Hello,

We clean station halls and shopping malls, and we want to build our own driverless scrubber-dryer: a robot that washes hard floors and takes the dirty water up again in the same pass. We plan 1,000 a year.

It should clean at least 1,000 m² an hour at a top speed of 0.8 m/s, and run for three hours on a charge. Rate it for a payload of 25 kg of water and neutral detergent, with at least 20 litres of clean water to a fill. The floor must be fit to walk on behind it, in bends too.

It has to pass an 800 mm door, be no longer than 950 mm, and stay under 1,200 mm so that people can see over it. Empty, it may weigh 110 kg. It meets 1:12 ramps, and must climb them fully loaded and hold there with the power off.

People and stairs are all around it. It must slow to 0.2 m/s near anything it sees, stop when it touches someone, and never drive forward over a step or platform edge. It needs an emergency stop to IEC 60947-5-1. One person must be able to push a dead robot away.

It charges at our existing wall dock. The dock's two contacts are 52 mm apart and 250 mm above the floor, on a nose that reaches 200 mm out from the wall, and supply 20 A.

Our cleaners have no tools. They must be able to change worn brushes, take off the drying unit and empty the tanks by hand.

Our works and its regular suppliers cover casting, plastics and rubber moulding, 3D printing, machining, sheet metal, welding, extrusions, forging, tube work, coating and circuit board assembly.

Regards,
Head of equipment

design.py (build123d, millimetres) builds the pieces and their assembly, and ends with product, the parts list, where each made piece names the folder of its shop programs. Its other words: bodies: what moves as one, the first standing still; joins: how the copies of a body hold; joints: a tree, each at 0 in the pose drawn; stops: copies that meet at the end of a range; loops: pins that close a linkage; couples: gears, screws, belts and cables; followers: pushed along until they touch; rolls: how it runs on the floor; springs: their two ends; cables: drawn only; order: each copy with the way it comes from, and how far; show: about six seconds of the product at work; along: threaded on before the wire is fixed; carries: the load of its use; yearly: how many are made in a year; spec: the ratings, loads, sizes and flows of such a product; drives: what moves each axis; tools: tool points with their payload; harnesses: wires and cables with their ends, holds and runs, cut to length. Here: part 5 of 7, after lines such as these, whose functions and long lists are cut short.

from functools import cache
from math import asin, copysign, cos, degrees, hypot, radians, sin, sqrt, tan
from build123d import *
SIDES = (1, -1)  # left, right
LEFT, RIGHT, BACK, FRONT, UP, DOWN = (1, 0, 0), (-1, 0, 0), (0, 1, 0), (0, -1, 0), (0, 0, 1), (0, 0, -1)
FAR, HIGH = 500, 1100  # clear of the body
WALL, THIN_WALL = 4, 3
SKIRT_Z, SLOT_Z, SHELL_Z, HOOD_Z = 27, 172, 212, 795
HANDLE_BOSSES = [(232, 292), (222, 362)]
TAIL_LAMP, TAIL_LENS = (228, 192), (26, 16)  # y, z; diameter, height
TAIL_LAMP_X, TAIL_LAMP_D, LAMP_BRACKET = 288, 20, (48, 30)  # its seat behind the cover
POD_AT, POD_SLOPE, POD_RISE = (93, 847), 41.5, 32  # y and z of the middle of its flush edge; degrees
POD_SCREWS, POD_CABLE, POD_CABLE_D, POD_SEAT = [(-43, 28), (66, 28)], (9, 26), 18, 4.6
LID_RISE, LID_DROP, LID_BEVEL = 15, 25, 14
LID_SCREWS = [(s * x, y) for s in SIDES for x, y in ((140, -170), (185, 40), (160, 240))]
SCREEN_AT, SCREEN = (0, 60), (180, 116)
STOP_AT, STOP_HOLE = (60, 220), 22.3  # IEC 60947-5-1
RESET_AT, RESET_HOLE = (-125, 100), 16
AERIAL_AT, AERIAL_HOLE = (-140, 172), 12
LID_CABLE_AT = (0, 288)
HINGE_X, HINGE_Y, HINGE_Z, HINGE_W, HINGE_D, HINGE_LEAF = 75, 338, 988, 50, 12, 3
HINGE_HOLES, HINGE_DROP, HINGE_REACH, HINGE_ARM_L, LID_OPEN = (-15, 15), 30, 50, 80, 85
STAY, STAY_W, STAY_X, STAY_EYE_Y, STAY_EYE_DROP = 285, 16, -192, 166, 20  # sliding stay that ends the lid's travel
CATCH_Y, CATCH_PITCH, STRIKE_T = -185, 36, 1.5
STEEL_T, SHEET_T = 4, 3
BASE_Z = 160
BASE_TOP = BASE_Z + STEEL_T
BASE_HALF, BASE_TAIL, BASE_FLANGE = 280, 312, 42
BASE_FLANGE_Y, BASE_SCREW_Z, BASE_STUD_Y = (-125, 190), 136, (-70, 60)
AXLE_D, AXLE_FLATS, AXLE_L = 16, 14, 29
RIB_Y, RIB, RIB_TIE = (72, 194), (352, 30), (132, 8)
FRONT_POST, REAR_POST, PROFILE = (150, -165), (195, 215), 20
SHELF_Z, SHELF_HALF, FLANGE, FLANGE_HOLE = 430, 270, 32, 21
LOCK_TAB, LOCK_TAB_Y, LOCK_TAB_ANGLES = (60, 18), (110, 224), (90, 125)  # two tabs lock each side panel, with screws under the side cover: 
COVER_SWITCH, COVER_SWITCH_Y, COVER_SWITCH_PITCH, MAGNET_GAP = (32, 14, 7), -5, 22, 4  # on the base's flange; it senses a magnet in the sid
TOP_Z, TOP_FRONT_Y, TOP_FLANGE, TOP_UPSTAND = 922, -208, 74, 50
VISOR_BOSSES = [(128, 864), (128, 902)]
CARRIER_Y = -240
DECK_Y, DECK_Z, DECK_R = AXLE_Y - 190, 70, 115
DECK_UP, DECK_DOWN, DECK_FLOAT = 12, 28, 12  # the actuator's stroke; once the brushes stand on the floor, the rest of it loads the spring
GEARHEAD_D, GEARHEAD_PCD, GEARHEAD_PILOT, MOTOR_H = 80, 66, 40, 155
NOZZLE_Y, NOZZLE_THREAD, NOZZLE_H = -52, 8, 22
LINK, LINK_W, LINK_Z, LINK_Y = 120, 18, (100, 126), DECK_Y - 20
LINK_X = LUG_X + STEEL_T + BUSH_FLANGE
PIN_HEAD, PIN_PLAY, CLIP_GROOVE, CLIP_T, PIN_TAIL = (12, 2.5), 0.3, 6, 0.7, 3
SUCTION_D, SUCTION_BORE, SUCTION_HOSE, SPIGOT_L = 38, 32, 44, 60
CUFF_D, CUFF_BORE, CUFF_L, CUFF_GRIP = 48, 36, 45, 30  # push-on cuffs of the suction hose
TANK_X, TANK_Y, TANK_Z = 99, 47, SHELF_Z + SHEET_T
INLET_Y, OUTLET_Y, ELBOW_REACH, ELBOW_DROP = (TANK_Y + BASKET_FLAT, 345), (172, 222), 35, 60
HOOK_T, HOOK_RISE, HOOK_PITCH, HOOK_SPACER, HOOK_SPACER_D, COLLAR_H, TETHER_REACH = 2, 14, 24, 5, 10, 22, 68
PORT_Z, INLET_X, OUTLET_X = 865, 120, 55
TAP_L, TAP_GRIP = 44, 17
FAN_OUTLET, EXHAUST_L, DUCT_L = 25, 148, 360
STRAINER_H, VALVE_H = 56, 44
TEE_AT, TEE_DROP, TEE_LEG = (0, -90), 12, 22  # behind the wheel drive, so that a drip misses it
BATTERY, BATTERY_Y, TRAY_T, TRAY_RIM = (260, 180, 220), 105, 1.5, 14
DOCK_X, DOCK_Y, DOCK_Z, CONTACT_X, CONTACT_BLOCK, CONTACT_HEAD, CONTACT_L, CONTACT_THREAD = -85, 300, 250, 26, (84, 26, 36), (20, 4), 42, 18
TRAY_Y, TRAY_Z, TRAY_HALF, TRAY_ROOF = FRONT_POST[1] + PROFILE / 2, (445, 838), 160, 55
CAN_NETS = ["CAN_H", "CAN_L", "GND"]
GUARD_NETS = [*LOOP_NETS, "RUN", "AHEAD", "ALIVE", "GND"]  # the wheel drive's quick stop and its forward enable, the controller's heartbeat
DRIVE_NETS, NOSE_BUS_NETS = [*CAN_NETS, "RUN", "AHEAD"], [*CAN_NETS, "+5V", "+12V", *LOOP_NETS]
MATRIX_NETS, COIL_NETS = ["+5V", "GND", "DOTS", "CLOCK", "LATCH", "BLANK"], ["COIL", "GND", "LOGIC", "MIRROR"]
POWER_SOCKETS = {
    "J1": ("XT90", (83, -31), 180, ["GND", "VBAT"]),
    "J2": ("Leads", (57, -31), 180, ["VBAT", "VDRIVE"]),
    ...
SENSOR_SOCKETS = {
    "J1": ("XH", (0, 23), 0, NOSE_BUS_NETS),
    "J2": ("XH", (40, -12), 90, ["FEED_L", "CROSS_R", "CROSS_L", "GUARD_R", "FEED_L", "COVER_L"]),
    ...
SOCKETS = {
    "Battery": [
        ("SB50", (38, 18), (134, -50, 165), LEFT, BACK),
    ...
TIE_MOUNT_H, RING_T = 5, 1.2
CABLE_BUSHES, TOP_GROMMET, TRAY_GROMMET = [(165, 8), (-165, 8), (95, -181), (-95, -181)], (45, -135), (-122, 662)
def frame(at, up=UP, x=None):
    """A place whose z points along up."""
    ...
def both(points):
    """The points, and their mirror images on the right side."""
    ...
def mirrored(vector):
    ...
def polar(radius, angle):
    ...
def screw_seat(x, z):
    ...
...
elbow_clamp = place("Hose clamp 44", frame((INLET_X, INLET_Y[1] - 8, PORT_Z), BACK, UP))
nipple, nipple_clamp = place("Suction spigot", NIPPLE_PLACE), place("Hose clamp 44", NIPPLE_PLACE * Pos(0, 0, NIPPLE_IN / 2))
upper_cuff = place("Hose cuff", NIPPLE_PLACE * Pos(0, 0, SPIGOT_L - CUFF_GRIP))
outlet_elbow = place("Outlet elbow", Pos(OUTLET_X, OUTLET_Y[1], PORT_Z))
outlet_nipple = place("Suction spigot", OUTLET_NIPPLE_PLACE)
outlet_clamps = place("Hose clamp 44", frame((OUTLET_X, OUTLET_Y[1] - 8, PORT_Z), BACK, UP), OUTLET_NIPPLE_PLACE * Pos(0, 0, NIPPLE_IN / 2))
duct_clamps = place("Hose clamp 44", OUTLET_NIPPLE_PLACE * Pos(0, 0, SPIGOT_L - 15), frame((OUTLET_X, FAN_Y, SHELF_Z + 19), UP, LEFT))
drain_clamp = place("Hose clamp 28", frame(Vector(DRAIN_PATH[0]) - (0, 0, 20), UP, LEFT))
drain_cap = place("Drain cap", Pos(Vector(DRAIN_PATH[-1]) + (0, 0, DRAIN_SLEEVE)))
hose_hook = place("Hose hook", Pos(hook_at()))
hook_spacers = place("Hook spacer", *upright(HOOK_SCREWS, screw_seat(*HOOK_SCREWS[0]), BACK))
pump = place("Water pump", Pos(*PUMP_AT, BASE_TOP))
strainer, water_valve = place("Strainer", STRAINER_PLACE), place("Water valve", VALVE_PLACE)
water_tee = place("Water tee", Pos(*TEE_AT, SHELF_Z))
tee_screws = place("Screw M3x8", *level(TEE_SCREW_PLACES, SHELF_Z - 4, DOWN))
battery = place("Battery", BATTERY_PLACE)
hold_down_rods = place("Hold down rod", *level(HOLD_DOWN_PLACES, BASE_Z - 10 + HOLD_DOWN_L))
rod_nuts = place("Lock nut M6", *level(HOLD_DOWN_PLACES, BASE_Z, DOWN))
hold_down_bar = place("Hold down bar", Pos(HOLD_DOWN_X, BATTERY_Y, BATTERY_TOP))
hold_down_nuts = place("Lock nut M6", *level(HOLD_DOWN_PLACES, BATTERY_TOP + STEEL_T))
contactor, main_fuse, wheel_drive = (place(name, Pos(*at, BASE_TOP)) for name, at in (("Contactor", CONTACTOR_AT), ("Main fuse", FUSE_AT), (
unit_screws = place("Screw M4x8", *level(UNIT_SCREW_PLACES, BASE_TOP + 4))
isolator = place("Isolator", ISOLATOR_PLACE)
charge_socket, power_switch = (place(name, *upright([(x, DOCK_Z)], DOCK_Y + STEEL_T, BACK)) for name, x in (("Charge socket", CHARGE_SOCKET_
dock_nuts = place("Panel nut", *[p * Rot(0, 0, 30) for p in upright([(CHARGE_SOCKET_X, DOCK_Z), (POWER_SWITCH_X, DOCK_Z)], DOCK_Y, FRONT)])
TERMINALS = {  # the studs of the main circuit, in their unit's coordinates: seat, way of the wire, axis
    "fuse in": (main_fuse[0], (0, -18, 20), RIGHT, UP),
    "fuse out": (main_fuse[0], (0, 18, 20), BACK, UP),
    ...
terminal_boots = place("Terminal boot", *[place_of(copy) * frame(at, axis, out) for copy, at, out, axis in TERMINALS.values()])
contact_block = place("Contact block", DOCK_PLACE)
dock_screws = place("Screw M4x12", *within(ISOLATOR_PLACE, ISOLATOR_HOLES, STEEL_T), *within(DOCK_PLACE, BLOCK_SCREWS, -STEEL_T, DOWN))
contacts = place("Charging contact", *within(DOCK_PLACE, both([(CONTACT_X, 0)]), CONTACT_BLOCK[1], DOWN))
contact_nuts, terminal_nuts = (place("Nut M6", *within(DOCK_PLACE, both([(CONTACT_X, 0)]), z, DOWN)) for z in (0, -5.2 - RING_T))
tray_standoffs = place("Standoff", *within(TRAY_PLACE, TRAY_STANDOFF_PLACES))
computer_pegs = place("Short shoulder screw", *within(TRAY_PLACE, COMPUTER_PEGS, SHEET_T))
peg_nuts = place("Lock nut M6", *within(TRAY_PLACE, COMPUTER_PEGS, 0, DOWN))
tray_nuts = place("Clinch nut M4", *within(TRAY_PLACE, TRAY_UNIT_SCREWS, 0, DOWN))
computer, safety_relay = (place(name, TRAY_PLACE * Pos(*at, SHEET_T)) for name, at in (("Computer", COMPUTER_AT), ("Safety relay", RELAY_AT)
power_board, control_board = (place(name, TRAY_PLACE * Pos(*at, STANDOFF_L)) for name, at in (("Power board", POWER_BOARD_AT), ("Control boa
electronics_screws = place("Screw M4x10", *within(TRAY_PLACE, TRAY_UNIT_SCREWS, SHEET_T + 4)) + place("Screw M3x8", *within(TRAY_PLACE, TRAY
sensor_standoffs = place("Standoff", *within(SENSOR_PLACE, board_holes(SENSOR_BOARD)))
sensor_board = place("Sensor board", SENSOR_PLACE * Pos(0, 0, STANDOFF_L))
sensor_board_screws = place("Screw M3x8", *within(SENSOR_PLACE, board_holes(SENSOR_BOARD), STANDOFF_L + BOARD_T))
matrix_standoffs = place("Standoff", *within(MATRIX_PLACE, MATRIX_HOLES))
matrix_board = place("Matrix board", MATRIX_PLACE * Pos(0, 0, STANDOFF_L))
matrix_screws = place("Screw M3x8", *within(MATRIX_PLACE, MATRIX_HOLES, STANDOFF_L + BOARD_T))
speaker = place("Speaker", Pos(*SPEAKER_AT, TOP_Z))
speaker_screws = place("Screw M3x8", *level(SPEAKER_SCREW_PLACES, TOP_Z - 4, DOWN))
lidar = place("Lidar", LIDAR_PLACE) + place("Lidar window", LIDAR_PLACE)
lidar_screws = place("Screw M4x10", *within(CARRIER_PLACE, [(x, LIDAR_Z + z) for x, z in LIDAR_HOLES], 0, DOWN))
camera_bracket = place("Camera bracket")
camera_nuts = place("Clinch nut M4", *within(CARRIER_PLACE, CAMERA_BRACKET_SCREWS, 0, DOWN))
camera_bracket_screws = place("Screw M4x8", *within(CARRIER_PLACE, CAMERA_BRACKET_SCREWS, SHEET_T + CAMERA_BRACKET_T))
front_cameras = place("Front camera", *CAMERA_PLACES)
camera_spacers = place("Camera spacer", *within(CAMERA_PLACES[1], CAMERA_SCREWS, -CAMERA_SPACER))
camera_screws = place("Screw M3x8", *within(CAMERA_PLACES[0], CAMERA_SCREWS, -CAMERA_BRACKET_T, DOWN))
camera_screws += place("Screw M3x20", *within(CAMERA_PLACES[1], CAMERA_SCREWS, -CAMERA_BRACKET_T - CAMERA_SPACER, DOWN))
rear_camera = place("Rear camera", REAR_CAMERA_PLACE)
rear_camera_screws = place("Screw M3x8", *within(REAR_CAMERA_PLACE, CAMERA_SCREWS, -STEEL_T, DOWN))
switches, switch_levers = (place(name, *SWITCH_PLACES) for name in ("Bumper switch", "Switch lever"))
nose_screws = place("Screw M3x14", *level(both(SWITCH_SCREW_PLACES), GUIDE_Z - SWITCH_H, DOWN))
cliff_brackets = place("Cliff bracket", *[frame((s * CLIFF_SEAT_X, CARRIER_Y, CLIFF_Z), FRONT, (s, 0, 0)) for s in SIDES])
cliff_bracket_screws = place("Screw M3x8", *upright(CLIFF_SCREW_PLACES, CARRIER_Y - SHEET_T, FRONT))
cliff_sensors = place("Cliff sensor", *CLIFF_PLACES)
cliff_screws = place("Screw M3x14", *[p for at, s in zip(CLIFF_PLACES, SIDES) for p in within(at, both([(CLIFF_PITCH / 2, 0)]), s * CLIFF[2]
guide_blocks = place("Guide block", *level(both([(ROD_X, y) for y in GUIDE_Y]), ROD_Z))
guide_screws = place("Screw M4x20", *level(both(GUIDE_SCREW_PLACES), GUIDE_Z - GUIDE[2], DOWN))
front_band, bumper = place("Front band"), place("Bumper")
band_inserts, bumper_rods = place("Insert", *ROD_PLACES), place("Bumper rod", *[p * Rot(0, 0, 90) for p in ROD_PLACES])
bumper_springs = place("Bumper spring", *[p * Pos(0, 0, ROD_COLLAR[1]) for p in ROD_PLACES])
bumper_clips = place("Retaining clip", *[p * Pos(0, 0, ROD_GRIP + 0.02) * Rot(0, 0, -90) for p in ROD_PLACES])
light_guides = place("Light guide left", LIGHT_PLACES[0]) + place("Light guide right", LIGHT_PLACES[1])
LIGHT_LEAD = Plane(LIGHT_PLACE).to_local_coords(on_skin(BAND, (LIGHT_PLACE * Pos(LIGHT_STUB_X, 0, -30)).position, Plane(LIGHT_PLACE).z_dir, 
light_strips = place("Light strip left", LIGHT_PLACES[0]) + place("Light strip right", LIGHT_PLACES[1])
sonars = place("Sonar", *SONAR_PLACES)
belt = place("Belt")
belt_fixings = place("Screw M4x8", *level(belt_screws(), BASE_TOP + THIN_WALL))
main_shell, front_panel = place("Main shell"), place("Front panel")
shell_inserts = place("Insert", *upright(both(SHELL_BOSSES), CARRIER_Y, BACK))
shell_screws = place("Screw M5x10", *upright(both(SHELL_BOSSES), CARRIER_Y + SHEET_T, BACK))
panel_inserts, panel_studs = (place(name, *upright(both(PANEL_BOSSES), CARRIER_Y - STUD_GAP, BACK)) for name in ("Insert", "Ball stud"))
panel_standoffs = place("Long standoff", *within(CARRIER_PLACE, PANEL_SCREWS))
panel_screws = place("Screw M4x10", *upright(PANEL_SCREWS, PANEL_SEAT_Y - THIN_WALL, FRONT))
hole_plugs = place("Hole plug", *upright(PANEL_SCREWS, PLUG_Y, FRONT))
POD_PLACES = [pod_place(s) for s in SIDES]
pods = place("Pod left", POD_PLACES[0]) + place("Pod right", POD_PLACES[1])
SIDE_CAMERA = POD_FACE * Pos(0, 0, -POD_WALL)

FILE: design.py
SIDE_CAMERA_PLACES = [pod * Location((SIDE_CAMERA.position.X, s * SIDE_CAMERA.position.Y, SIDE_CAMERA.position.Z), (s * POD_RISE, 0, 90 - s * 90)) for pod, s in zip(POD_PLACES, SIDES)]
side_cameras = place("Side camera", *SIDE_CAMERA_PLACES)
pod_screws = place("Pod screw", *[p for pod, s in zip(POD_PLACES, SIDES) for p in within(pod, [(x, s * y) for x, y in POD_SCREWS], -POD_SEAT - SHEET_T, DOWN)])
POD_BEND = Plane(pod_bracket_place())
pod_brackets = place("Pod bracket left", Location(POD_BEND)) + place("Pod bracket right", frame(mirrored(POD_BEND.origin), FRONT, -mirrored(POD_BEND.x_dir)))
pod_bracket_screws = place("Screw M5x8", *[p * Pos(0, 0, SHEET_T) for p in POD_SLOTS])
side_panels, side_strips, side_covers = (place(f"{name} left") + place(f"{name} right") for name in ("Side panel", "Side strip", "Side cover"))
side_panel_inserts, side_cover_inserts = (place("Insert", *sideways(bosses, -1)) for bosses in (SIDE_PANEL_BOSSES + LOCK_BOSSES, SIDE_COVER_BOSSES))
side_panel_studs, side_cover_studs = (place("Ball stud", *sideways(bosses, -1)) for bosses in (SIDE_PANEL_BOSSES, SIDE_COVER_BOSSES))
panel_tabs = place("Panel tab", *[frame((s * x, y, z), (s, 0, 0), (0, *polar(1, angle))) for s in SIDES for (x, y, z), angle in zip(LOCK_SCREWS, LOCK_TAB_ANGLES)])
tab_screws, lock_screws = (place("Screw M5x10", *[p * Pos(0, 0, SHEET_T) for p in sideways(row, way)]) for row, way in ((LOCK_BOSSES, -1), (LOCK_SCREWS, 1)))
cover_switches = place("Cover switch", *sideways([(BASE_HALF, COVER_SWITCH_Y, BASE_SCREW_Z)]))
cover_switch_screws = place("Screw M3x14", *[p * Pos(0, 0, COVER_SWITCH[2]) for p in sideways(COVER_SWITCH_SCREWS)])
cover_magnets = place("Magnet", *sideways([COVER_MAGNET]))
tail_lamps = place("Tail lamp", *sideways([(TAIL_LAMP_X, *TAIL_LAMP)]))
rear_door = place("Rear door")
door_screws = [place("Screw M5x20" if z < BASE_Z else "Screw M5x25", frame((x, screw_seat(x, z), z), BACK))[0] for x, z in DOOR_SCREWS if (x, z) not in HOOK_SCREWS]
hook_screws = place("Screw M5x30", *upright(HOOK_SCREWS, hook_at().Y + HOOK_T, BACK))
visor, hood, handle = place("Visor"), place("Hood"), place("Handle")
visor_inserts = place("Insert", *upright(both(VISOR_BOSSES), TOP_FRONT_Y, BACK))
visor_screws = place("Screw M5x10", *upright(both(VISOR_BOSSES), TOP_FRONT_Y + SHEET_T, BACK))
handle_inserts = place("Insert", *level(both(HANDLE_BOSSES), TOP_Z + SHEET_T, DOWN))
handle_screws = place("Screw M5x10", *level(both(HANDLE_BOSSES), TOP_Z, DOWN))

# Lid
lid, lid_liner = place("Lid", LID), place("Lid liner", LID)
lid_screws = place("Lid screw", *within(LID, LID_SCREWS, -THIN_WALL, DOWN))
LID_FITTINGS = (("Stop button", STOP_AT), ("Aerial", AERIAL_AT), ("Reset button", RESET_AT))
screen, stop_button, aerial, reset_button = (place(name, LID * Pos(*at, LID_RISE)) for name, at in (("Screen", SCREEN_AT), *LID_FITTINGS))
panel_nuts = [copy for name, at in LID_FITTINGS for copy in place(f"{name} nut", *within(LID, [at], LID_RISE - THIN_WALL, DOWN))]
lid_grommet = place("Grommet", LID * Pos(*LID_CABLE_AT, -LID_DROP))
hinge_leaves, hinge_arms = (place(name, *level(both([(HINGE_X, HINGE_Y)]), HINGE_Z)) for name in ("Hinge leaf", "Hinge arm"))
lid_inserts = place("Insert", *within(LID, LID_HINGE_SCREWS + LID_STAY_SCREWS, -LID_DROP, DOWN))
lid_hinge_screws = place("Screw M5x10", *within(LID, LID_HINGE_SCREWS, -LID_DROP - HINGE_LEAF, DOWN))
HOOD_SCREWS = [(x, HINGE_Z - HINGE_DROP) for x in HINGE_SCREW_X]
hinge_nuts = place("Clinch nut M5", *upright(HOOD_SCREWS, BASE_TAIL - SHEET_T, FRONT))
hinge_spacers = place("Hinge spacer", *upright(HOOD_SCREWS, BASE_TAIL, BACK))
hinge_screws = place("Screw M5x30", *upright(HOOD_SCREWS, HINGE_PAD_Y + HINGE_LEAF, BACK))
stay_rail = place("Stay rail", Pos(0, 0, TOP_Z + SHEET_T))
rail_nuts = place("Clinch nut M4", *level(RAIL_SCREWS, TOP_Z, DOWN))
rail_screws = place("Screw M4x10", *level(RAIL_SCREWS, TOP_Z + SHEET_T + STEEL_T))
stay_bracket = place("Stay bracket", LID * Pos(0, 0, -LID_DROP - STEEL_T))
stay_screws = place("Screw M5x12", *within(LID, LID_STAY_SCREWS, -LID_DROP - STEEL_T, DOWN))
STAY_PIN_PLACES = [frame((STAY_X, *at), RIGHT, FRONT) for at in stay_ends(0)]
stay = place("Lid stay", STAY_PIN_PLACES[0] * Location((0, 0, LINK_SPAN - STEEL_T), (0, 0, -stay_slope(0))))
stay_bushes = place("Link bush", *[p * frame((0, 0, LINK_SPAN - STEEL_T), DOWN) for p in STAY_PIN_PLACES])
stay_pins = place("Link pin", *STAY_PIN_PLACES)
stay_clips = place("Retaining clip", *[p * Pos(0, 0, LINK_SPAN + PIN_PLAY + 0.05) for p in STAY_PIN_PLACES])
lid_catch, catch_strike = place("Lid catch", Pos(0, CATCH_Y, TOP_Z + SHEET_T)), place("Catch strike", STRIKE_PLACE)
catch_screws = place("Screw M3x8", *level(both([(CATCH_PITCH / 2, CATCH_Y)]), TOP_Z + SHEET_T + 4))


# ---- Wiring ----
HARNESSES, tie_mounts = [], {}
FRAME_WIRED = camera_bracket_screws[-1]
COLOURS = "red black white yellow green blue orange violet grey brown pink".split()


def harness(name, ends, runs, holds=(), after=FRAME_WIRED, **conductors):
    HARNESSES.append({"name": name, "after": after, "ends": ends, "holds": dict(holds), "runs": runs, **conductors})


def header(copies, ref, **more):
    return {"board": copies[0], "ref": ref, **more}


def end(copy, by, at, out, row=None):
    """An end on a bought unit, from that unit's own coordinates."""
    return {"on": copy, "by": by, "at": (place_of(copy) * Pos(at)).position, "out": axis_of(copy, out), **({"row": axis_of(copy, row)} if row else {})}


def rings(*names):
    return {name: end(TERMINALS[name][0], "ring M6", *TERMINALS[name][1:]) for name in names}


def plug(copy, socket=0, **more):
    by, _, *where = SOCKETS[copy.rpartition("-")[0]][socket]
    return {**end(copy, by, *where), **more}


def tie(host, at, normal, along, d):
    """A tie mount stuck on the host, with a bundle d across tied to it."""
    mount = place("Tie mount", frame(at, normal, Vector(along).cross(Vector(normal))))
    tie_mounts.setdefault(host[0], []).extend(mount)
    return {"tie": mount[0], "at": Vector(at) + Vector(normal) * (TIE_MOUNT_H + d / 2), "along": Vector(along).normalized()}


def base_tie(x, y, d):
    return tie(base_plate, (x, y, BASE_TOP), UP, BACK, d)


def shelf_tie(x, y, d, along=BACK):
    return tie(shelf, (x, y, SHELF_Z), DOWN, along, d)


def tray_tie(x, z, d):
    return tie(tray, (x, TRAY_Y, z), FRONT, UP, d)


def carrier_tie(x, z, d):
    return tie(cover_carrier, (x, CARRIER_Y + SHEET_T, z), BACK, UP, d)


def post_tie(k, side, z, d):
    return {"tie": posts[k], "at": Vector(*POSTS[k], z) + Vector(side) * (PROFILE + d) / 2, "along": UP}


def straight(nets, a, b, size, amps, first=1):
    """Wires from pins of one plug, counted from first, to all pins of another."""
    return [[net, f"{a}.{first + k}", f"{b}.{k + 1}", f"{size} {'black' if net == 'GND' else 'red' if net[0] == '+' else COLOURS[2 + (first + k) % 9]}", amps] for k, net in enumerate(nets)]


def pair(minus, plus, a, b, size, amps, crossed=False):
    """Two supply wires. A motor whose own leads are crossed in the plug runs the other way round."""
    black, red = (f"{size} silicone {colour}" for colour in ("black", "red"))
    if crossed:
        return [[minus, f"{a}.1", f"{b}.2", red, amps], [plus, f"{a}.2", f"{b}.1", black, amps]]
    return [[minus, f"{a}.1", f"{b}.1", black, amps], [plus, f"{a}.2", f"{b}.2", red, amps]]


def ready_made(name, kind, d, a, b, run, holds=(), cover=None, **more):
    via = ["a", *run, "b"]
    harness(name, {"a": a, "b": b}, [{"via": via, "cover": cover} if cover else via], holds, cables=[{"kind": kind, "d": d, "from": "a", "to": "b"}], **more)


# Supply
harness(
    "Battery",
    {
        "pack": plug(battery[0]),
        "board": header(power_board, "J1", out=DOWN),
        **rings("fuse in", "fuse out", "switch in", "switch out"),
    },
    [
        ["board", 145, (88, -160, 392), "first", 115, "front", 83, "middle"],
        ["middle", 120, (228, 62, 385), "fork"],
        ["pack", 60, "fork"],
        ["fork", 185, (232, 40, 290), (192, 12, 215), "fuse in"],
        ["middle", 115, "rear"],
        ["fuse out", 285, (228, 90, 230), (225, 90, 380), "rear"],
        ["rear", 140, (212, 185, 390), "post"],
        ["post", 135, (185, 205, 280), (172, 245, 280), "switch in"],
        ["post", 175, (170, 202, 290), (115, 245, 325), "switch out"],
    ],
    {
        "first": shelf_tie(140, -115, 13, LEFT),
        **{name: shelf_tie(220, y, 13) for name, y in (("front", -55), ("middle", 25), ("rear", 135))},
        "fork": {"at": (225, 55, 330), "along": LEFT},
        "post": post_tie(1, FRONT, 325, 13),
    },
    wires=[
        ["GND", "pack.2", "board.1", "AWG8 silicone black", 43],
        ["PACK", "pack.1", "fuse in.1", "AWG8 silicone red", 43],
        ["FUSED", "fuse out.1", "switch in.1", "AWG8 silicone red", 43],
        ["VBAT", "switch out.1", "board.2", "AWG8 silicone red", 43],
    ],
)
harness(
    "Contactor",
    {"board": header(power_board, "J2"), **rings("in", "out")},
    [["board", 275, (58, -200, 460), (70, -170, 385), (135, -148, 360), "post"], ["post", 155, (175, -105, 235), "in"], ["post", 170, (180, -75, 245), "out"]],
    {"post": post_tie(0, BACK, 310, 13)},
    wires=[["VBAT", "board.1", "in.1", "AWG8 silicone red", 40], ["VDRIVE", "board.2", "out.1", "AWG8 silicone orange", 40]],
)
harness(
    "Coil",
    {"board": header(power_board, "J11"), "coil": plug(contactor[0]), "lamp": plug(tail_lamps[0])},
    [
        ["board", 90, (115, -192, 500), "tray", 145, (135, -182, 410), (162, -181, 380), "post"],
        ["post", 180, (220, -135, 230), "coil"],
        ["post", 265, (255, -120, 225), "front", 115, "middle", 120, "rear", 100, (255, 215, 190), "lamp"],
    ],
    {"tray": tray_tie(126, 458, 5), "post": post_tie(0, LEFT, 340, 5), **{name: base_tie(260, y, 3) for name, y in (("front", -55), ("middle", 55), ("rear", 170))}},
    wires=straight(COIL_NETS, "board", "coil", "AWG22", 0.2) + straight(["+12V", "GND"], "board", "lamp", "AWG22", 0.05, 5),
)
harness(
    "Charging",
    {"pack": plug(battery[0], 1), **{pole: end(nut, "ring M6", (0, 0, 5.2), BACK, UP) for pole, nut in zip(("plus", "minus"), contact_nuts)}},
    [["pack", 28, "fork"], ["fork", 85, "plus"], ["fork", 85, "minus"]],
    {"fork": {"at": (DOCK_X, 240, 300), "along": BACK}},
    after=hold_down_bar[0],
    wires=[["CHARGE_N", "pack.1", "minus.1", "AWG12 silicone black", 20], ["CHARGE_P", "pack.2", "plus.1", "AWG12 silicone red", 20]],
)
harness(
    "Hand charging",
    {"pack": plug(battery[0], 3), "socket": end(charge_socket[0], "lead", (0, 0, -22), DOWN)},
    [["pack", 90, "socket"]],
    after=hold_down_bar[0],
    wires=pair("CHARGER_N", "CHARGER_P", "pack", "socket", "AWG16", 10),
)
harness(
    "Power switch",
    {"pack": plug(battery[0], 4), "key": end(power_switch[0], "lead", (0, 0, -26), DOWN)},
    [["pack", 125, "key"]],
    after=hold_down_bar[0],
    wires=straight(["WAKE", "WAKE_RETURN"], "pack", "key", "AWG24", 0.01),
)

# Motors
harness("Wheel supply", {"board": header(power_board, "J3"), "drive": plug(wheel_drive[0], 4)}, [["board", 295, (20, -215, 440), "drive"]], wires=pair("GND", "WHEELS", "board", "drive", "AWG12", 15))
ENCODER_NETS = "5V 0V A B Z HALL_U HALL_V HALL_W HEAT".split()
for k, (s, hand) in enumerate(zip(SIDES, ("Left", "Right"))):
    harness(
        f"{hand} wheel",
        {"motor": end(stators[k], "lead", (0, 0, -AXLE_L), DOWN), **{name: plug(wheel_drive[0], n + k, fitted_in_place=True) for name, n in (("phases", 0), ("encoder", 2), ("brake", 7))}},
        [
            ["motor", 130, (s * 100, 105, 104), "rib"],
            ["rib", 205, (s * 166, 42, 128), (*CABLE_BUSHES[k], BASE_Z), (s * 168, -22, 190), "base"],
            ["base", 90, (s * 160, -125, 178), "fork"],
            ["fork", 49, "phases"],
            ["fork", 64, "encoder"],
            ["fork", 72, "brake"],
        ],
        {
            "rib": {"tie": ribs[0], "at": (s * RIB_TIE[0], RIB_Y[0], BASE_Z - RIB[1] - 5.5), "along": LEFT},
            "base": base_tie(s * 171, -75, 10),
            "fork": {"at": (s * 130, -141, 180), "along": (s, 0.3, 0)},
        },
        after=unit_screws[0],
        cables=[
            {"kind": "3x1.5 cable", "d": 6.2, "from": "motor", "to": "phases", "cores": [[f"{hand} {net}", net, str(n + 1), COLOURS[3 + n], 8] for n, net in enumerate("UVW")]},
            {"kind": "9x0.08 screened cable", "d": 4.4, "from": "motor", "to": "encoder", "cores": [[f"{hand} {net}", net, str(n + 1), COLOURS[n], 0.05] for n, net in enumerate(ENCODER_NETS)]},
            {"kind": "2x0.14 cable", "d": 3.2, "from": "motor", "to": "brake", "cores": [[f"{hand} {net}", net, str(n + 1), COLOURS[n], 0.45] for n, net in enumerate(("BRAKE_P", "BRAKE_N"))]},
        ],
    )
for k, (hand, ref, first, holds) in enumerate(
    (
        ("Left", "J4", [285, (0, -200, 420), (20, -150, 385), (45, -90, 388)], {"shelf": shelf_tie(55, -25, 5)}),
        ("Right", "J5", [280, (-36, -200, 420), (-36, -150, 385), (-45, -90, 388)], {"shelf": shelf_tie(-55, -25, 5)}),
    )
):
    ends = {"board": header(power_board, ref, keyed="coloured band"), "motor": end(brush_motors[k], "lead", (0, 0, MOTOR_H), UP)}
    loop = [(SIDES[k] * x, y, z) for x, y, z in ((85, 5, 400), (120, -25, 330))]
    wires = pair(*POWER_SOCKETS[ref][3], "board", "motor", "AWG16", 6.5, crossed=hand == "Right")  # the brushes turn against each other
    harness(f"{hand} brush", ends, [["board", *first, "shelf"], ["shelf", 265, *loop, "motor"]], holds, wires=wires)
harness(
    "Loads",
    {
        "heavy": header(power_board, "J6", keyed="coloured band"),
        "light": header(power_board, "J7"),
        **{name: plug(copy) for name, copy in zip(("fan", "deck", "blade", "pump", "valve", "lamp"), fan + deck_actuator + winch + pump + water_valve + tail_lamps[1:])},
    },
    [
        ["heavy", 90, (-70, -212, 450), "fork"],
        ["light", 85, (-90, -202, 455), "fork"],
        ["fork", 155, (-115, -152, 388), "front"],
        ["front", 225, (-215, -85, 370), "pump"],
        ["front", 190, (-205, -70, 380), "valve"],
        ["front", 175, "middle"],
        ["middle", 175, (-170, 105, 410), "inner", 170, (-10, 30, 400), "deck"],
        ["middle", 95, "rear"],
        ["rear", 250, (-145, 200, 390), (-60, 252, 340), "fan"],
        ["rear", 125, (-170, 195, 390), "post"],
        ["post", 115, "blade"],
        ["post", 225, (-190, 238, 270), (-250, 232, 200), "lamp"],
    ],
    {
        "fork": {"at": (-88, -195, 415), "along": (-0.3, 0.4, -0.9)},
        "front": shelf_tie(-175, -100, 9, (-1, 1.5, 0)),
        "middle": shelf_tie(-195, 65, 8),
        "inner": shelf_tie(-65, 72, 3, (2, -1, 0)),
        "rear": shelf_tie(-165, 150, 8),
        "post": post_tie(3, LEFT, 335, 4),
    },
    wires=[
        *pair("FAN_N", "FAN_P", "heavy", "fan", "AWG14", 10),
        *[
            [POWER_SOCKETS["J7"][3][k + 5 * pole], f"light.{k + 5 * pole + 1}", f"{load}.{pole + 1}", f"AWG22 {COLOURS[2 * k + pole]}", amps]
            for k, (load, amps) in enumerate((("deck", 1.3), ("blade", 0.7), ("pump", 0.9), ("valve", 0.25), ("lamp", 0.05)))
            for pole in (0, 1)
        ],
    ],
)

# Controls
ready_made("Link", "ribbon 20-way", 0.95, header(power_board, "J12", exit=UP), header(control_board, "J1", exit=DOWN), [50])
harness("Relay", {"board": header(power_board, "J10"), "relay": plug(safety_relay[0])}, [["board", 105, (82, -222, 580), "relay"]], wires=straight(POWER_SOCKETS["J10"][3], "board", "relay", "AWG22", 0.3))
harness("Guard", {"board": header(control_board, "J7"), "relay": plug(safety_relay[0], 2)}, [["board", 55, "relay"]], wires=straight(GUARD_NETS, "board", "relay", "AWG24", 0.05))
harness(
    "Battery bus",
    {"pack": plug(battery[0], 2), "drive": plug(wheel_drive[0], 6)},
    [["pack", 75, "cheek", 175, (-45, -140, 255), "drive"]],
    {"cheek": tie(cheeks[1:], (-CHEEK_SPAN / 2, DECK_Y, 290), RIGHT, BACK, 3)},
    wires=straight(CAN_NETS, "pack", "drive", "AWG26", 0.05),
)
harness("Computer supply", {"board": header(power_board, "J8"), "pc": plug(computer[0], 9)}, [["board", 155, (50, -200, 590), "pc"]], wires=straight(POWER_SOCKETS["J8"][3], "board", "pc", "AWG20", 1.3))
harness("Computer bus", {"board": header(control_board, "J2"), "pc": plug(computer[0], 8)}, [["board", 65, (17, -195, 672), "pc"]], wires=straight(CAN_NETS, "board", "pc", "AWG26", 0.05))
harness(
    "Bus",
    {"to drive": header(control_board, "J3"), "to nose": header(control_board, "J4"), "drive": plug(wheel_drive[0], 5), "nose": header(sensor_board, "J1")},
    [
        ["to drive", 85, (-112, -188, 610), "upper"],
        ["to nose", 105, (-118, -192, 630), "upper"],
        {"via": ["upper", 115, "lower"], "cover": "twisted"},
        {"via": ["lower", 170, (-133, -168, 390), "post"], "cover": "twisted"},
        {"via": ["post", 175, (-55, -180, 240), "drive"], "cover": "twisted"},
        {"via": ["post", 190, (-100, -165, 262), (-20, -188, 262), "nose"], "cover": "twisted"},
    ],
    {"upper": tray_tie(-126, 570, 6), "lower": tray_tie(-126, 460, 6), "post": post_tie(2, LEFT, 300, 6)},
    wires=straight(DRIVE_NETS, "to drive", "drive", "AWG26", 0.05) + straight(NOSE_BUS_NETS, "to nose", "nose", "AWG24", 0.3),
)
harness(
    "Floats",
    {"board": header(control_board, "J5"), "full": plug(float_switches[0]), "empty": plug(float_switches[1])},
    [["board", 140, (-112, -192, 665), (TRAY_GROMMET[0], TRAY_Y, TRAY_GROMMET[1]), (-108, -138, 670), "tray"], ["tray", 255, (80, -140, 770), "full"], ["tray", 220, (-50, -138, 630), (-95, -140, 510), "empty"]],
    {"tray": tie(tray, (-75, TRAY_Y + SHEET_T, 660), BACK, LEFT, 4)},
    wires=straight(["FULL", "GND"], "board", "full", "AWG24", 0.01) + straight(["EMPTY", "GND"], "board", "empty", "AWG24", 0.01, 3),
)
harness(
    "Matrix",
    {"board": header(control_board, "J6", after=post_top_screws[0]), "dots": header(matrix_board, "J1", out=DOWN)},
    [["board", 115, (-92, -192, 690), "tray"], ["tray", 110, (-92, -205, 815), "dots"]],
    {"tray": {**tray_tie(-95, 765, 5), "after": post_top_screws[0]}},
    after=matrix_screws[0],  # plugged in on the bench, before the visor covers the socket
    wires=straight(MATRIX_NETS, "board", "dots", "AWG26", 0.5),
)
harness(
    "Speaker",
    {"pc": plug(computer[0], 5), "coil": end(speaker[0], "lead", (0, 0, -20), DOWN)},
    [["pc", 165, (-118, -182, 825), (-95, -160, 870), "coil"]],
    after=post_top_screws[0],
    wires=straight(["SOUND_P", "SOUND_N"], "pc", "coil", "AWG26", 0.5),
)
for k, (s, hand) in enumerate(zip(SIDES, ("Left", "Right"))):
    # All that lies under the base has potted leads, and is plugged in above it, in the dry
    refs = {name: f"J{first + k}" for name, first in (("guards", 2), ("band", 4), ("cliff", 6))}
    nets = {name: SENSOR_SOCKETS[ref][3] for name, ref in refs.items()}
    harness(
        f"{hand} nose",
        {
            **{name: header(sensor_board, refs[name], keyed="length of the lead") for name in ("guards", "band")},
            "sonar": end(sonars[k], "lead", (0, 0, -16), DOWN),
            "switch": end(switches[k], "lead", (0, 8, 0), BACK),
            "cover": end(cover_switches[k], "lead", (-COVER_SWITCH[1] / 2, 0, COVER_SWITCH[2] / 2), RIGHT),
            "light": end(light_strips[k], "lead", (s * LIGHT_LEAD.X, 0, LIGHT_LEAD.Z), DOWN),
        },
        [
            ["guards", 125, (s * 70, -198, 298), "carrier"],
            ["band", 105, (s * 62, -202, 282), "carrier"],
            ["carrier", 130, (s * 95, -186, 200), (*CABLE_BUSHES[2 + k], BASE_Z), "fork"],
            ["fork", 95, (s * 80, -195, 122), "inner", 140, "sonar"],
            ["fork", 110, (s * 135, -182, 125), "outer"],
            ["fork", 95, (s * 98, -168, 112), (s * 122, -153, 100), "switch"],
            ["outer", 125, (s * 228, -150, 138), "light"],
            ["outer", 140, (s * 240, -140, 150), "side", 125, (s * 268, -25, 112), "cover"],
        ],
        {
            "carrier": carrier_tie(s * 88, 236, 6),
            "fork": {"at": (*CABLE_BUSHES[2 + k], BASE_Z - 18), "along": DOWN},
            **{name: tie(base_plate, (s * x, y, BASE_Z), DOWN, along, 4) for name, x, y, along in (("inner", 50, -230, BACK), ("outer", 185, -178, LEFT), ("side", 258, -80, BACK))},
        },
        after=bumper_clips[0],
        wires=[
            wire
            for socket, load, a, b in (("band", "sonar", 0, 4), ("band", "light", 4, 6), ("guards", "switch", 0, 4), ("guards", "cover", 4, 6))
            for wire in straight(nets[socket][a:b], socket, load, "AWG26", 0.1, a + 1)
        ],
    )
    harness(
        f"{hand} cliff",
        {"board": header(sensor_board, refs["cliff"], keyed="length of the lead"), "cliff": plug(cliff_sensors[k], keyed="label")},
        [["board", 235, (s * 70, -205, 316), (s * 100, -240, 315), (s * 135, -280, 285), "cliff"]],
        wires=straight(nets["cliff"], "board", "cliff", "AWG26", 0.1),
    )
    ready_made(
        f"{hand} side camera",
        "USB cable",
        3.2,
        plug(computer[0], k),
        end(side_cameras[k], "lead", (0, 3, -4), (0, -sin(radians(POD_RISE)), -cos(radians(POD_RISE)))),
        [100, (s * 145, -195, 752), "post", 360, (s * 212, -95, 790), (s * 218, 70, 850)],
        {"post": tie([posts[2 * k]], (s * (FRONT_POST[0] + PROFILE / 2), FRONT_POST[1], 745), (s, 0, 0), BACK, 3.2)},
        after=shell_screws[-1],
    )
ready_made("Upper camera", "USB cable", 3.6, plug(computer[0], 2), plug(front_cameras[0]), [180, (125, -205, 715), "rail", 205, (135, -235, 510), (110, -262, 465)], {"rail": carrier_tie(153, 600, 3.6)})
ready_made("Lower camera", "USB cable", 3.6, plug(computer[0], 3), plug(front_cameras[1]), [185, (-128, -210, 715), "rail", 245, (-138, -235, 480), (-110, -265, 428)], {"rail": carrier_tie(-148, 600, 3.6)})
ready_made(
    "Rear camera",
    "USB cable",
    3.6,
    plug(computer[0], 10),
    plug(rear_camera[0]),
    [120, (-140, -180, 740), "upper", 195, "lower", 260, (-128, -160, 385), "front", 140, "rear", 250, (-115, 205, 390), "fan", 205, (25, 300, 345)],
    {
        **{name: tray_tie(-128, z, 3.6) for name, z in (("upper", 700), ("lower", 515))},
        **{name: shelf_tie(-138, y, 3.6) for name, y in (("front", -60), ("rear", 75))},
        "fan": tie(fan_carrier, (-60, 275, SHELF_Z), DOWN, LEFT, 3.6),
    },
)
ready_made(
    "Lidar data",
    "Cat6 cable",
    4,
    plug(computer[0], 4),
    plug(lidar[0], 1),
    [330, (-124, -195, 700), (-165, -212, 590), "rail", 250, (-135, -222, 345), (-100, -238, 295)],
    {"rail": carrier_tie(-174, 440, 4)},
)
harness(
    "Lidar supply",
    {"board": header(power_board, "J9"), "lidar": plug(lidar[0])},
    [["board", 160, (125, -208, 525), "rail"], ["rail", 265, (135, -222, 345), (85, -238, 290), "lidar"]],
    {"rail": carrier_tie(174, 440, 3)},
    wires=straight(POWER_SOCKETS["J9"][3], "board", "lidar", "AWG22", 0.35),
)

harness(
    "Lid",
    {
        "usb": plug(computer[0], 6),
        "radio": plug(computer[0], 7),
        "relay": plug(safety_relay[0], 1, fitted_in_place=True),
        "screen": end(screen[0], "lead", (-20, SCREEN[1] / 2 - 0.5, -10), BACK),
        "aerial": {**end(aerial[0], "SMA", (0, 0, -12), DOWN), "exit": LEFT, "after": panel_nuts[1]},
        "stop": end(stop_button[0], "lead", (0, -9.5, -20), FRONT),
        "reset": end(reset_button[0], "lead", (0, 6.5, -19), BACK),
    },
    [
        ["usb", 95, (122, -185, 800), "fork"],
        ["radio", 150, (118, -170, 760), "fork"],
        ["relay", 215, (104, -228, 700), (128, -205, 790), "fork"],
        {"via": ["fork", 250, (75, -150, 890), (*TOP_GROMMET, TOP_Z), (62, -115, 945), "front"], "cover": "ties"},
        {"via": ["front", 240, (200, -30, 934), "side"], "cover": "ties"},
        ["side", 130, "hinge"],
        ["hinge", 320, (60, 262, 945), (LID * Pos(*LID_CABLE_AT, -LID_DROP)).position, "lid"],
        ["lid", 110, "screen"],
        ["lid", 110, "aerial"],
        ["lid", 165, (20, 165, 1000), "stop"],
        ["lid", 150, "reset"],
    ],
    {
        "fork": {"at": (122, -180, 848), "along": (-0.3, 0.2, 1)},
        **{name: tie(top_frame, (x, y, TOP_Z + SHEET_T), UP, along, 8) for name, x, y, along in (("front", 135, -85, (1, 0.3, 0)), ("side", 205, 110, BACK), ("hinge", 155, 222, (-1, 1, 0)))},
        "lid": tie(lid_liner, (LID * Pos(-45, 215, THIN_WALL - LID_DROP)).position, axis_of(lid[0]), axis_of(lid[0], BACK), 8),
    },
    after=hinge_screws[0],
    cables=[
        {"kind": "USB cable", "d": 3.6, "from": "usb", "to": "screen", "amps": 0.6},
        {"kind": "coax", "d": 1.8, "from": "radio", "to": "aerial"},
        {"kind": "4x0.25 cable", "d": 4.2, "from": "relay", "to": "stop", "cores": [[f"STOP {pin}", str(k + 1), pin, COLOURS[k], 0.05] for k, pin in enumerate(("11", "12", "21", "22"))]},
        {"kind": "2x0.14 cable", "d": 3, "from": "relay", "to": "reset", "cores": [[f"RESET {pin}", str(k + 5), pin, COLOURS[k], 0.05] for k, pin in enumerate(("13", "14"))]},
    ],
)

# Hoses
ready_made("Feed hose", "PU hose 12x8", 12, end(feed_tap[0], "fitting", (0, 0, TAP_GRIP - TAP_L), DOWN), end(strainer[0], "fitting", (0, 0, STRAINER_H), UP), [121], after=feed_tap[0])
ready_made("Pump hose", "PU hose 8x5", 8, end(water_valve[0], "fitting", (0, 0, VALVE_H), UP), end(water_tee[0], "fitting", (0, TEE_LEG, -TEE_DROP), BACK), [325, (-180, -35, 345), (-45, -20, 370)])
for k, (s, hand) in enumerate(zip(SIDES, ("Left", "Right"))):
    ready_made(f"{hand} brush hose", "PU hose 6x4", 6, end(water_tee[0], "fitting", (s * TEE_LEG, 0, -TEE_DROP), (s, 0, 0)), end(nozzles[k], "fitting", (0, 0, NOZZLE_H), UP), [400, (s * 125, -100, 340)])
ready_made(
    "Suction hose",
    "PU hose 44x38",
    SUCTION_HOSE,
    *[end(cuff, "fitting", (0, 0, CUFF_L), UP) for cuff in upper_cuff + lower_cuff],
    [700, (62, 410, 480)],
    cover="sleeve",
    after=lower_cuff[0],
)


# ---- Order of assembly ----
def put(copies, way, travel=60):
    return {"put": list(copies), "from": list(way), "travel": travel}


def drive(copies, travel=30, own=UP):
    """Steps that bring copies in along their own axes."""
    ways = dict.fromkeys(axis_of(copy, own) for copy in copies)
    return [put([copy for copy in copies if axis_of(copy, own) == way], way, travel) for way in ways]


def inside(screws, *points):
    """Steps for screws that are driven from inside the body. Their way out leads through the points, on their own side; None keeps a coordinate."""
    steps = []
    for screw in screws:
        way = [place_of(screw).position]
        way.append(way[0] + Vector(axis_of(screw)) * 14)
        for x, y, z in points:
            way.append(Vector(copysign(x or way[-1].X, way[0].X), y or way[-1].Y, z or way[-1].Z))
        steps.append({"put": [screw], "path": [b - a for a, b in zip(way, way[1:])]})
    return steps


def bench(name, first, steps):
    return {"group": name, "steps": [{"put": first}, *steps]}


def aside(name, first, steps, way, travel):
    """Builds a group on the bench, and fits it."""
    return [bench(name, first, steps), put([f"@{name}"], way, travel)]


def half(copies, k):
    """The left (0) or right (1) half of a list of copies."""
    return copies[k * len(copies) // 2 : (k + 1) * len(copies) // 2]


def mounts(copy):
    return drive(tie_mounts.get(copy[0], []), 10)


HANDS = list(enumerate(("left", "right")))
OUTWARD = (LEFT, RIGHT)
BESIDE_POSTS = [(None, -195, None), (185, None, None), (None, None, HIGH)]
OUT_BEHIND = [(0, 0, -175), (0, 200, 0)]
SHUTOFF_PATH = [(0, TANK_Y + 20 - OUTLET_Y[0], 0), (TANK_X - OUTLET_X, 0, 0), (0, 0, 190)]
ORDER = [
    {"put": base_plate},
    *drive(base_nuts),
    put(ribs + hangers + tail_legs, DOWN),
    put(bridge, DOWN),
    put(bumper_brackets, DOWN),
    put(cheeks + dock_plate + braces + lamp_brackets, UP),
    put(battery_tray, UP),
    *drive(cable_bushes),
    *drive(base_grommets, own=DOWN),
    *mounts(base_plate),
    *mounts(cheeks[1:]),
    *drive(tail_wheels + buffers),
    *drive(tail_wheel_screws),
    *[{"put": [nut], "path": [Vector(axis_of(nut)) * 30, (0, 0, -120)]} for nut in leg_nuts],
    put(posts, UP),
    *drive(post_foot_screws),
    *[put([nut], UP, TOP_Z + 10 - slot.position.Z) for nut, slot in zip(slot_nuts, SLOTS)],
    put(guide_blocks + switches + switch_levers, DOWN, 20),
    *drive(cover_switches + tail_lamps),
    *drive(guide_screws + nose_screws + cover_switch_screws),
    put(castor_plates + castor_forks + castor_wheels, DOWN),
    *drive(castor_screws, 18),
    {"put": castor_nuts, "path": [(0, 0, 14), (0, -120, 0)]},
]
for k, hand in HANDS:
    ORDER += aside(f"{hand} wheel", half(wheel_brackets, k), [put([stators[k], brakes[k], brake_levers[k], rotors[k], tyres[k]], OUTWARD[k]), *drive(half(axle_nuts, k))], DOWN, 180)
ORDER += [*drive(bracket_bolts), *drive(bracket_nuts)]
ORDER += [put(deck_actuator + deck_rod, UP, 220), *drive(actuator_pin, 65, DOWN), *drive(actuator_clip, 15, RIGHT)]
ORDER += [put(deck_spring, DOWN), put(trunnion, DOWN), put(push_rod, DOWN, 80)]
ORDER += aside(
    "deck",
    deck_plate,
    [
        put(deck_lugs, UP),
        put(deck_rims, DOWN),
        put(deck_skirt, DOWN),
        *drive(skirt_strips, 210, LEFT),
        *drive(skirt_screws + nozzles),
        *drive(nozzle_nuts),
        put(brush_motors + brush_shafts, UP),
        *drive(motor_screws),
        put(hubs, DOWN),
        put(magnets[0] + magnets[1] + hub_washers, DOWN),
        *drive(hub_screws),
    ],
    DOWN,
    240,
)
for k, link in enumerate(links):
    ORDER += aside(f"link {k + 1}", [link], drive(bushes[k], 10), OUTWARD[k % 2], 20)
ORDER += [
    *drive(trunnion_screws, 20),
    *[{"put": half(deck_pins, k), "path": [(18 * s, 0, 0), (0, -LINK, 0), (0, 0, -140)]} for k, s in enumerate(SIDES)],
    *[{"put": half(hanger_pins, k), "path": [(18 * s, 0, 0), (0, 0, -140)]} for k, s in enumerate(SIDES)],
    *drive(hanger_clips + deck_clips, 12, RIGHT),
    put(pivot_post, DOWN),
    *drive(pivot_bolt),
    put(knuckle, DOWN),
    *drive(pivot_washer),
    *drive(pivot_screw),
    *aside("pulleys", pulley_bracket, [*drive(pulleys, 10), *drive(pulley_screws, 25), *drive(pulley_nuts + rope_keepers, 14)], UP, 60),
    put(winch + winch_rod, UP),
    *drive(pulley_bracket_screws + winch_screws),
    *aside("contacts", contact_block, [*drive(contacts, 50, DOWN), *drive(contact_nuts)], BACK, 40),
    put(isolator, FRONT),
    put(rear_camera + charge_socket + power_switch, BACK),
    *drive(dock_screws + rear_camera_screws, 15),
    *drive(dock_nuts),
    put(pump + contactor + main_fuse + wheel_drive, UP),
    *drive(unit_screws),
    *drive(strainer + water_valve),
    put(belt, UP),
    *drive(belt_fixings),
    *drive(hold_down_rods),
    *drive(rod_nuts + hold_down_nuts),
    *aside("shelf", shelf, [put(water_tee, DOWN), *drive(tee_screws), *drive(shelf_grommets, own=DOWN), *mounts(shelf)], UP, 530),
    *drive(shelf_screws + brace_screws, 12),
    *aside("fan", fan, [*drive(fan_mounts + exhaust_hose), *drive(exhaust_clamp, EXHAUST_L), put(fan_carrier, UP), *drive(fan_screws), *drive(fan_carrier_nuts, 3), *mounts(fan_carrier)], UP, 790),
    *aside("upper carrier", upper_carrier, drive(upper_carrier_nuts, 5), BACK, 40),
    *drive(rear_carrier_screws, 12),
    *drive(fan_carrier_grommets + upper_carrier_grommets, own=DOWN),
    *aside(
        "electronics",
        tray,
        [
            *drive(tray_standoffs, own=DOWN),
            *drive(tray_nuts + tray_grommet + computer_pegs),
            *drive(peg_nuts),
            *mounts(tray),
            put(power_board + control_board + safety_relay, FRONT),
            {"put": computer, "path": [(0, 0, -13), (0, -70, 0)]},
            *drive(electronics_screws),
        ],
        UP,
        490,
    ),
    *drive(tray_screws),
    # The battery goes in and out through the right side
    {"put": battery, "path": [(0, 0, TRAY_RIM), (0, 4, 0), (-FAR, 0, 0)]},
    {"put": hold_down_bar, "path": [(-24, 0, 0), (0, FAR, 0)]},
    put(carrier_spacers, FRONT),
    *aside(
        "cover carrier",
        cover_carrier,
        [
            *drive(camera_nuts),
            *drive(carrier_grommets + sensor_standoffs + panel_standoffs, own=DOWN),
            *mounts(cover_carrier),
            put(cliff_brackets, FRONT),
            put(cliff_sensors, FRONT),
            *drive(cliff_bracket_screws + cliff_screws),
            put(lidar, FRONT),
            put(sensor_board, BACK),
            *drive(lidar_screws + sensor_board_screws),
        ],
        UP,
        60,
    ),
    *drive(carrier_screws, 75),
    *aside("cameras", camera_bracket, [*drive(camera_spacers, 5), *drive(front_cameras[::-1], 30), *drive(camera_screws)], FRONT, 60),
    *drive(camera_bracket_screws + terminal_nuts, 15),
    *drive(terminal_boots, 15),
    *[step for post in posts for step in mounts([post])],
    *aside(
        "bumper",
        front_band,
        [*drive(band_inserts), put(bumper, FRONT, 220), *drive(light_guides), *drive(light_strips, own=DOWN), *drive(sonars), *drive(bumper_rods), *drive(bumper_springs, 125)],
        FRONT,
        220,
    ),
    *drive(bumper_clips, 15, RIGHT),
    bench("left pod", half(pods, 0), [put(half(side_cameras, 0), axis_of(pods[0], DOWN), 30)]),
    bench("right pod", half(pods, 1), [put(half(side_cameras, 1), axis_of(pods[1], DOWN), 30)]),
    *aside("shell", main_shell, [*drive(shell_inserts), *[put([f"@{hand} pod"], axis_of(pods[k]), 30) for k, hand in HANDS], put(pod_brackets, BACK), *drive(pod_screws)], FRONT, 540),
    *drive(pod_bracket_screws),
    *inside(shell_screws[::2], *BESIDE_POSTS),
    *inside(shell_screws[1::2], (None, None, HIGH)),
    put(duct_clamps[1:], UP),
    *aside("duct", air_duct, [put(duct_clamps[:1], UP)], UP, 420),
    bench("outlet elbow", outlet_elbow, [put(outlet_clamps[:1], FRONT, 20), put(outlet_clamps[1:], DOWN, 20), put(outlet_nipple, DOWN, 30)]),
    *aside("clean tank", clean_tank, drive(feed_spigot + float_switches[1:] + float_bushes[1:], 75), UP, 530),
    {"put": feed_tap, "path": [(0, 0, -25), (0, 60, 0), (-FAR, 0, 0)]},
    put(drain_tap, BACK, 160),
    *aside(
        "recovery tank",
        recovery_tank,
        [*drive(outlet_pipe + drain_spigot + float_switches[:1] + float_bushes[:1], 75), {"put": shutoff, "path": SHUTOFF_PATH}, *drive(inlet_pipe, 100), put(["@outlet elbow"], BACK, 30)],
        UP,
        540,
    ),
    put(spill_hose, UP, 800),
    bench("visor", visor, drive(visor_inserts)),
    *aside(
        "head",
        top_frame,
        [
            *drive(matrix_standoffs, 15, DOWN),
            *drive(hinge_nuts + rail_nuts + tank_pads + top_grommet),
            *mounts(top_frame),
            put(matrix_board, FRONT),
            put(speaker, DOWN),
            put(lid_catch + stay_rail, UP),
            *drive(matrix_screws + speaker_screws + catch_screws + rail_screws),
            put(["@visor"], FRONT, 480),
            *drive(visor_screws),
        ],
        UP,
        120,
    ),
    *drive(post_top_screws),
    put(spill_tray, UP),
    # The drain hose is bent in by hand while the body is still open, with its clamp slipped on beforehand
    {"put": drain_clamp, "path": [(0, 0, -50), (0, 110, 0), (-15, 0, 0), (0, 240, 0)]},
    {"put": drain_hose, "in_place": "threaded"},
    put(drain_cap, UP, 25),
    *aside("basket", basket, [put(basket_gasket, DOWN, 140)], UP, 150),
    *[step for k, hand in HANDS for step in aside(f"{hand} tank lid", half(tank_lids, k), [put(half(tank_gaskets, k), DOWN)], UP, 60)],
    *drive(handle_brackets),
    *drive(handle_bracket_screws),
    put(hood, BACK, 170),
    *drive(hinge_spacers),
    bench("liner", lid_liner, mounts(lid_liner)),
    bench("stay", stay, [*drive(stay_bushes), put(stay_bracket, LEFT), *drive(stay_pins[:1], own=DOWN), *drive(stay_clips[:1], own=RIGHT)]),
    *aside(
        "lid",
        lid,
        [*drive(screen + stop_button + aerial + reset_button), *drive(panel_nuts), put(["@liner"], axis_of(lid[0], DOWN)), *drive(lid_screws + lid_inserts), *drive(lid_grommet + catch_strike, own=DOWN)]
        + [put(hinge_leaves + hinge_arms, DOWN), put(["@stay"], DOWN), *drive(lid_hinge_screws + stay_screws)],
        UP,
        80,
    ),
    *drive(hinge_screws, 40),
    # The stay is pinned to its rail with the lid open
    {"put": stay_pins[1:], "path": [(16, 0, 0), (0, 80, 0), (0, 0, 11), (0, 326, 0), *OUT_BEHIND]},
    {"put": stay_clips[1:], "path": [(0, 12, 0), (-6, 0, 0), (0, 350, 0), (40, 44, 0), *OUT_BEHIND]},
    *aside("handle", handle, drive(handle_inserts), BACK, 340),
    *inside(handle_screws, (None, None, HOOD_Z + 30), (None, FAR, None)),
    *aside("front panel", front_panel, [*drive(panel_inserts), *drive(panel_studs)], FRONT, 100),
    *drive(panel_screws, 50),
    *drive(hole_plugs),
]
for k, hand in HANDS:
    fittings = [*drive(half(side_panel_inserts, k)), *drive(half(panel_tabs, k), own=DOWN), *drive(half(side_panel_studs, k) + half(tab_screws, k)), put(half(side_strips, k), OUTWARD[k])]
    ORDER += [*aside(f"{hand} panel", half(side_panels, k), fittings, OUTWARD[k], 60), *drive(half(lock_screws, k))]
    ORDER += aside(f"{hand} cover", half(side_covers, k), [*drive(half(side_cover_inserts, k)), *drive(half(cover_magnets, k), own=DOWN), *drive(half(side_cover_studs, k))], OUTWARD[k], 160)
ORDER += [
    put(rear_door, BACK),
    *drive(door_screws + hook_spacers),
    put(hose_hook, BACK),
    *drive(hook_screws, 35),
    *aside("elbow", inlet_elbow, [put(elbow_clamp, FRONT, 20), *drive(nipple_clamp), *drive(nipple)], BACK, 30),
    put(brushes + brush_rings, DOWN, 15),
    *aside(
        "squeegee",
        beam,
        [
            *drive(suction_spigot),
            *drive(front_blade, own=FRONT),
            *drive(front_strap, own=FRONT),
            *drive(rear_blade, own=BACK),
            *drive(rear_strap, own=BACK),
            *drive(strap_screws),
            *drive(squeegee_arm + support_brackets, 70),
            *drive(knobs + support_fixings + support_wheels),
            *drive(support_screws),
            *drive(support_nuts, 12),
        ],
        BACK,
        150,
    ),
    *drive(knuckle_screws, 20),
    *drive(upper_cuff + lower_cuff, 40),
]


def joined(kind, *pairs):
    """Joins each of many copies to one, or each to its partner."""
    return [[copy, others[k % len(others)], kind] for copies, others in pairs for k, copy in enumerate(copies)]


def nearest(copy, others):
    return min(others, key=lambda other: (place_of(other).position - place_of(copy).position).length)


STUD_GROMMETS = base_grommets + shelf_grommets + fan_carrier_grommets + upper_carrier_grommets + carrier_grommets

JOINS = [
    # MIG on the base, TIG on deck and beam, hot-gas welds on the tanks
    *joined("weld", (ribs + hangers + tail_legs + bridge + cheeks + dock_plate + braces + lamp_brackets + battery_tray, base_plate), (bumper_brackets, bridge), (deck_lugs + deck_rims, deck_plate), (suction_spigot, beam)),
    *joined("weld", (inlet_pipe + outlet_pipe + drain_spigot, recovery_tank), (feed_spigot, clean_tank)),
    # Standoffs and nuts are clinched into the sheet, and the knurled inserts are melted in
    *joined("press", (tray_standoffs + tray_nuts, tray), (matrix_standoffs + hinge_nuts + rail_nuts, top_frame), (camera_nuts + sensor_standoffs + panel_standoffs, cover_carrier)),
    *joined("press", (fan_carrier_nuts, fan_carrier), (upper_carrier_nuts, upper_carrier), (base_nuts, base_plate)),
    *joined("press", (band_inserts, front_band), (shell_inserts, main_shell), (panel_inserts + hole_plugs, front_panel), (visor_inserts, visor), (handle_inserts, handle), (lid_inserts, lid_liner)),
    *joined("press", *[(half(inserts, k), half(covers, k)) for inserts, covers in ((side_panel_inserts, side_panels), (side_cover_inserts, side_covers)) for k, _ in HANDS]),
    *joined("snap", (sonars, front_band), (tail_lamps, lamp_brackets), (cable_bushes, base_plate)),
    *[[stud, nearest(stud, STUD_GROMMETS), "snap"] for stud in panel_studs + side_panel_studs + side_cover_studs],
    *joined("press", (stay_bushes, stay), *[(pair, [link]) for pair, link in zip(bushes, links)]),
    *joined("press", (feed_tap, feed_spigot[:1]), (drain_tap, feed_spigot[1:])),  # the toothed collet of a push-in fitting
    # Rubber stretched over a spigot or squeezed in a hole
    *joined("press", (shutoff + outlet_elbow, outlet_pipe), (air_duct + exhaust_hose, fan), (inlet_pipe + nipple, inlet_elbow), (upper_cuff + lower_cuff, nipple + suction_spigot)),
    *joined("press", (outlet_elbow + air_duct, outlet_nipple), (spill_hose + recovery_tank + clean_tank, spill_tray), (basket_gasket, basket)),
    *joined("press", (drain_hose, drain_spigot), (drain_cap, drain_hose), (float_bushes, recovery_tank + clean_tank), (tank_gaskets, tank_lids)),
    *joined("press", (terminal_boots, [copy for copy, *_ in TERMINALS.values()])),
    *joined("clamp", (elbow_clamp + nipple_clamp, inlet_elbow), (outlet_clamps, outlet_elbow), (duct_clamps, air_duct), (exhaust_clamp, exhaust_hose), (drain_clamp, drain_hose)),
    *joined("glue", (bumper + light_guides + light_strips, front_band), (cover_magnets, side_covers), (side_strips, side_panels), (side_cameras, pods)),
    *joined("glue", (magnets[0], hubs[:1]), (magnets[1], hubs[1:]), (tank_pads, top_frame), (screen, lid), (catch_strike, lid_liner)),
    *joined("glue", *[(copies, [copy]) for copy, copies in tie_mounts.items()]),
    *joined("magnet", (brush_rings, [magnets[0][0], magnets[1][0]])),
    *joined("rests", (basket_gasket, recovery_tank), (tank_gaskets, basket + clean_tank)),  # the suction draws the recovery tank's lid tight
]


# ---- What moves ----
def hinge(name, on, moves, at, axis, **more):
    return {"name": name, "type": "hinge", "on": on, "moves": moves, "at": list(at), "axis": list(axis), **more}


def slide(name, on, moves, at, axis, span):
    return {"name": name, "type": "slide", "on": on, "moves": moves, "at": list(at), "axis": list(axis), "range": span}


LINK_UP, LINK_DOWN = (round(degrees(asin(stroke / LINK)) + 0.1, 1) for stroke in (DECK_UP, DECK_DOWN))
STAY_SWING = round(LID_OPEN + stay_slope(LID_OPEN) - stay_slope(0) + 0.1, 1)
LINK_ENDS = [(f"{height} {hand} link", s * (LINK_X + STEEL_T / 2), z) for height, z in zip(("lower", "upper"), LINK_Z) for s, (_, hand) in zip(SIDES, HANDS)]
BODIES = {
    "frame": base_plate,
    "deck": deck_plate + deck_lugs + deck_rims + deck_skirt + skirt_strips + skirt_screws + brush_motors + motor_screws + nozzles + nozzle_nuts + deck_pins + deck_clips,
    **{name: [link, *pair] for (name, _, _), link, pair in zip(LINK_ENDS, links, bushes)},
    "deck actuator": deck_actuator,
    "deck rod": deck_rod + push_rod + deck_spring,
    "trunnion": trunnion + trunnion_screws,
    "knuckle": knuckle + knuckle_screws,
    "squeegee": squeegee_arm + beam + front_blade + rear_blade + front_strap + rear_strap + suction_spigot + lower_cuff + strap_screws + knobs + support_screws + support_nuts,
    "squeegee rod": winch_rod,
    "bumper": front_band + bumper + band_inserts + bumper_rods + bumper_clips + light_guides + light_strips + sonars,
    "lid": lid + lid_liner + lid_screws + screen + stop_button + reset_button + aerial + panel_nuts + lid_grommet + hinge_arms + lid_inserts + lid_hinge_screws + catch_strike + tie_mounts[lid_liner[0]],
    "stay": stay + stay_bushes + stay_pins[1:] + stay_clips[1:],
}
BODIES["lid"] += stay_bracket + stay_screws + stay_pins[:1] + stay_clips[:1]
BODIES["squeegee"] += support_brackets + support_fixings
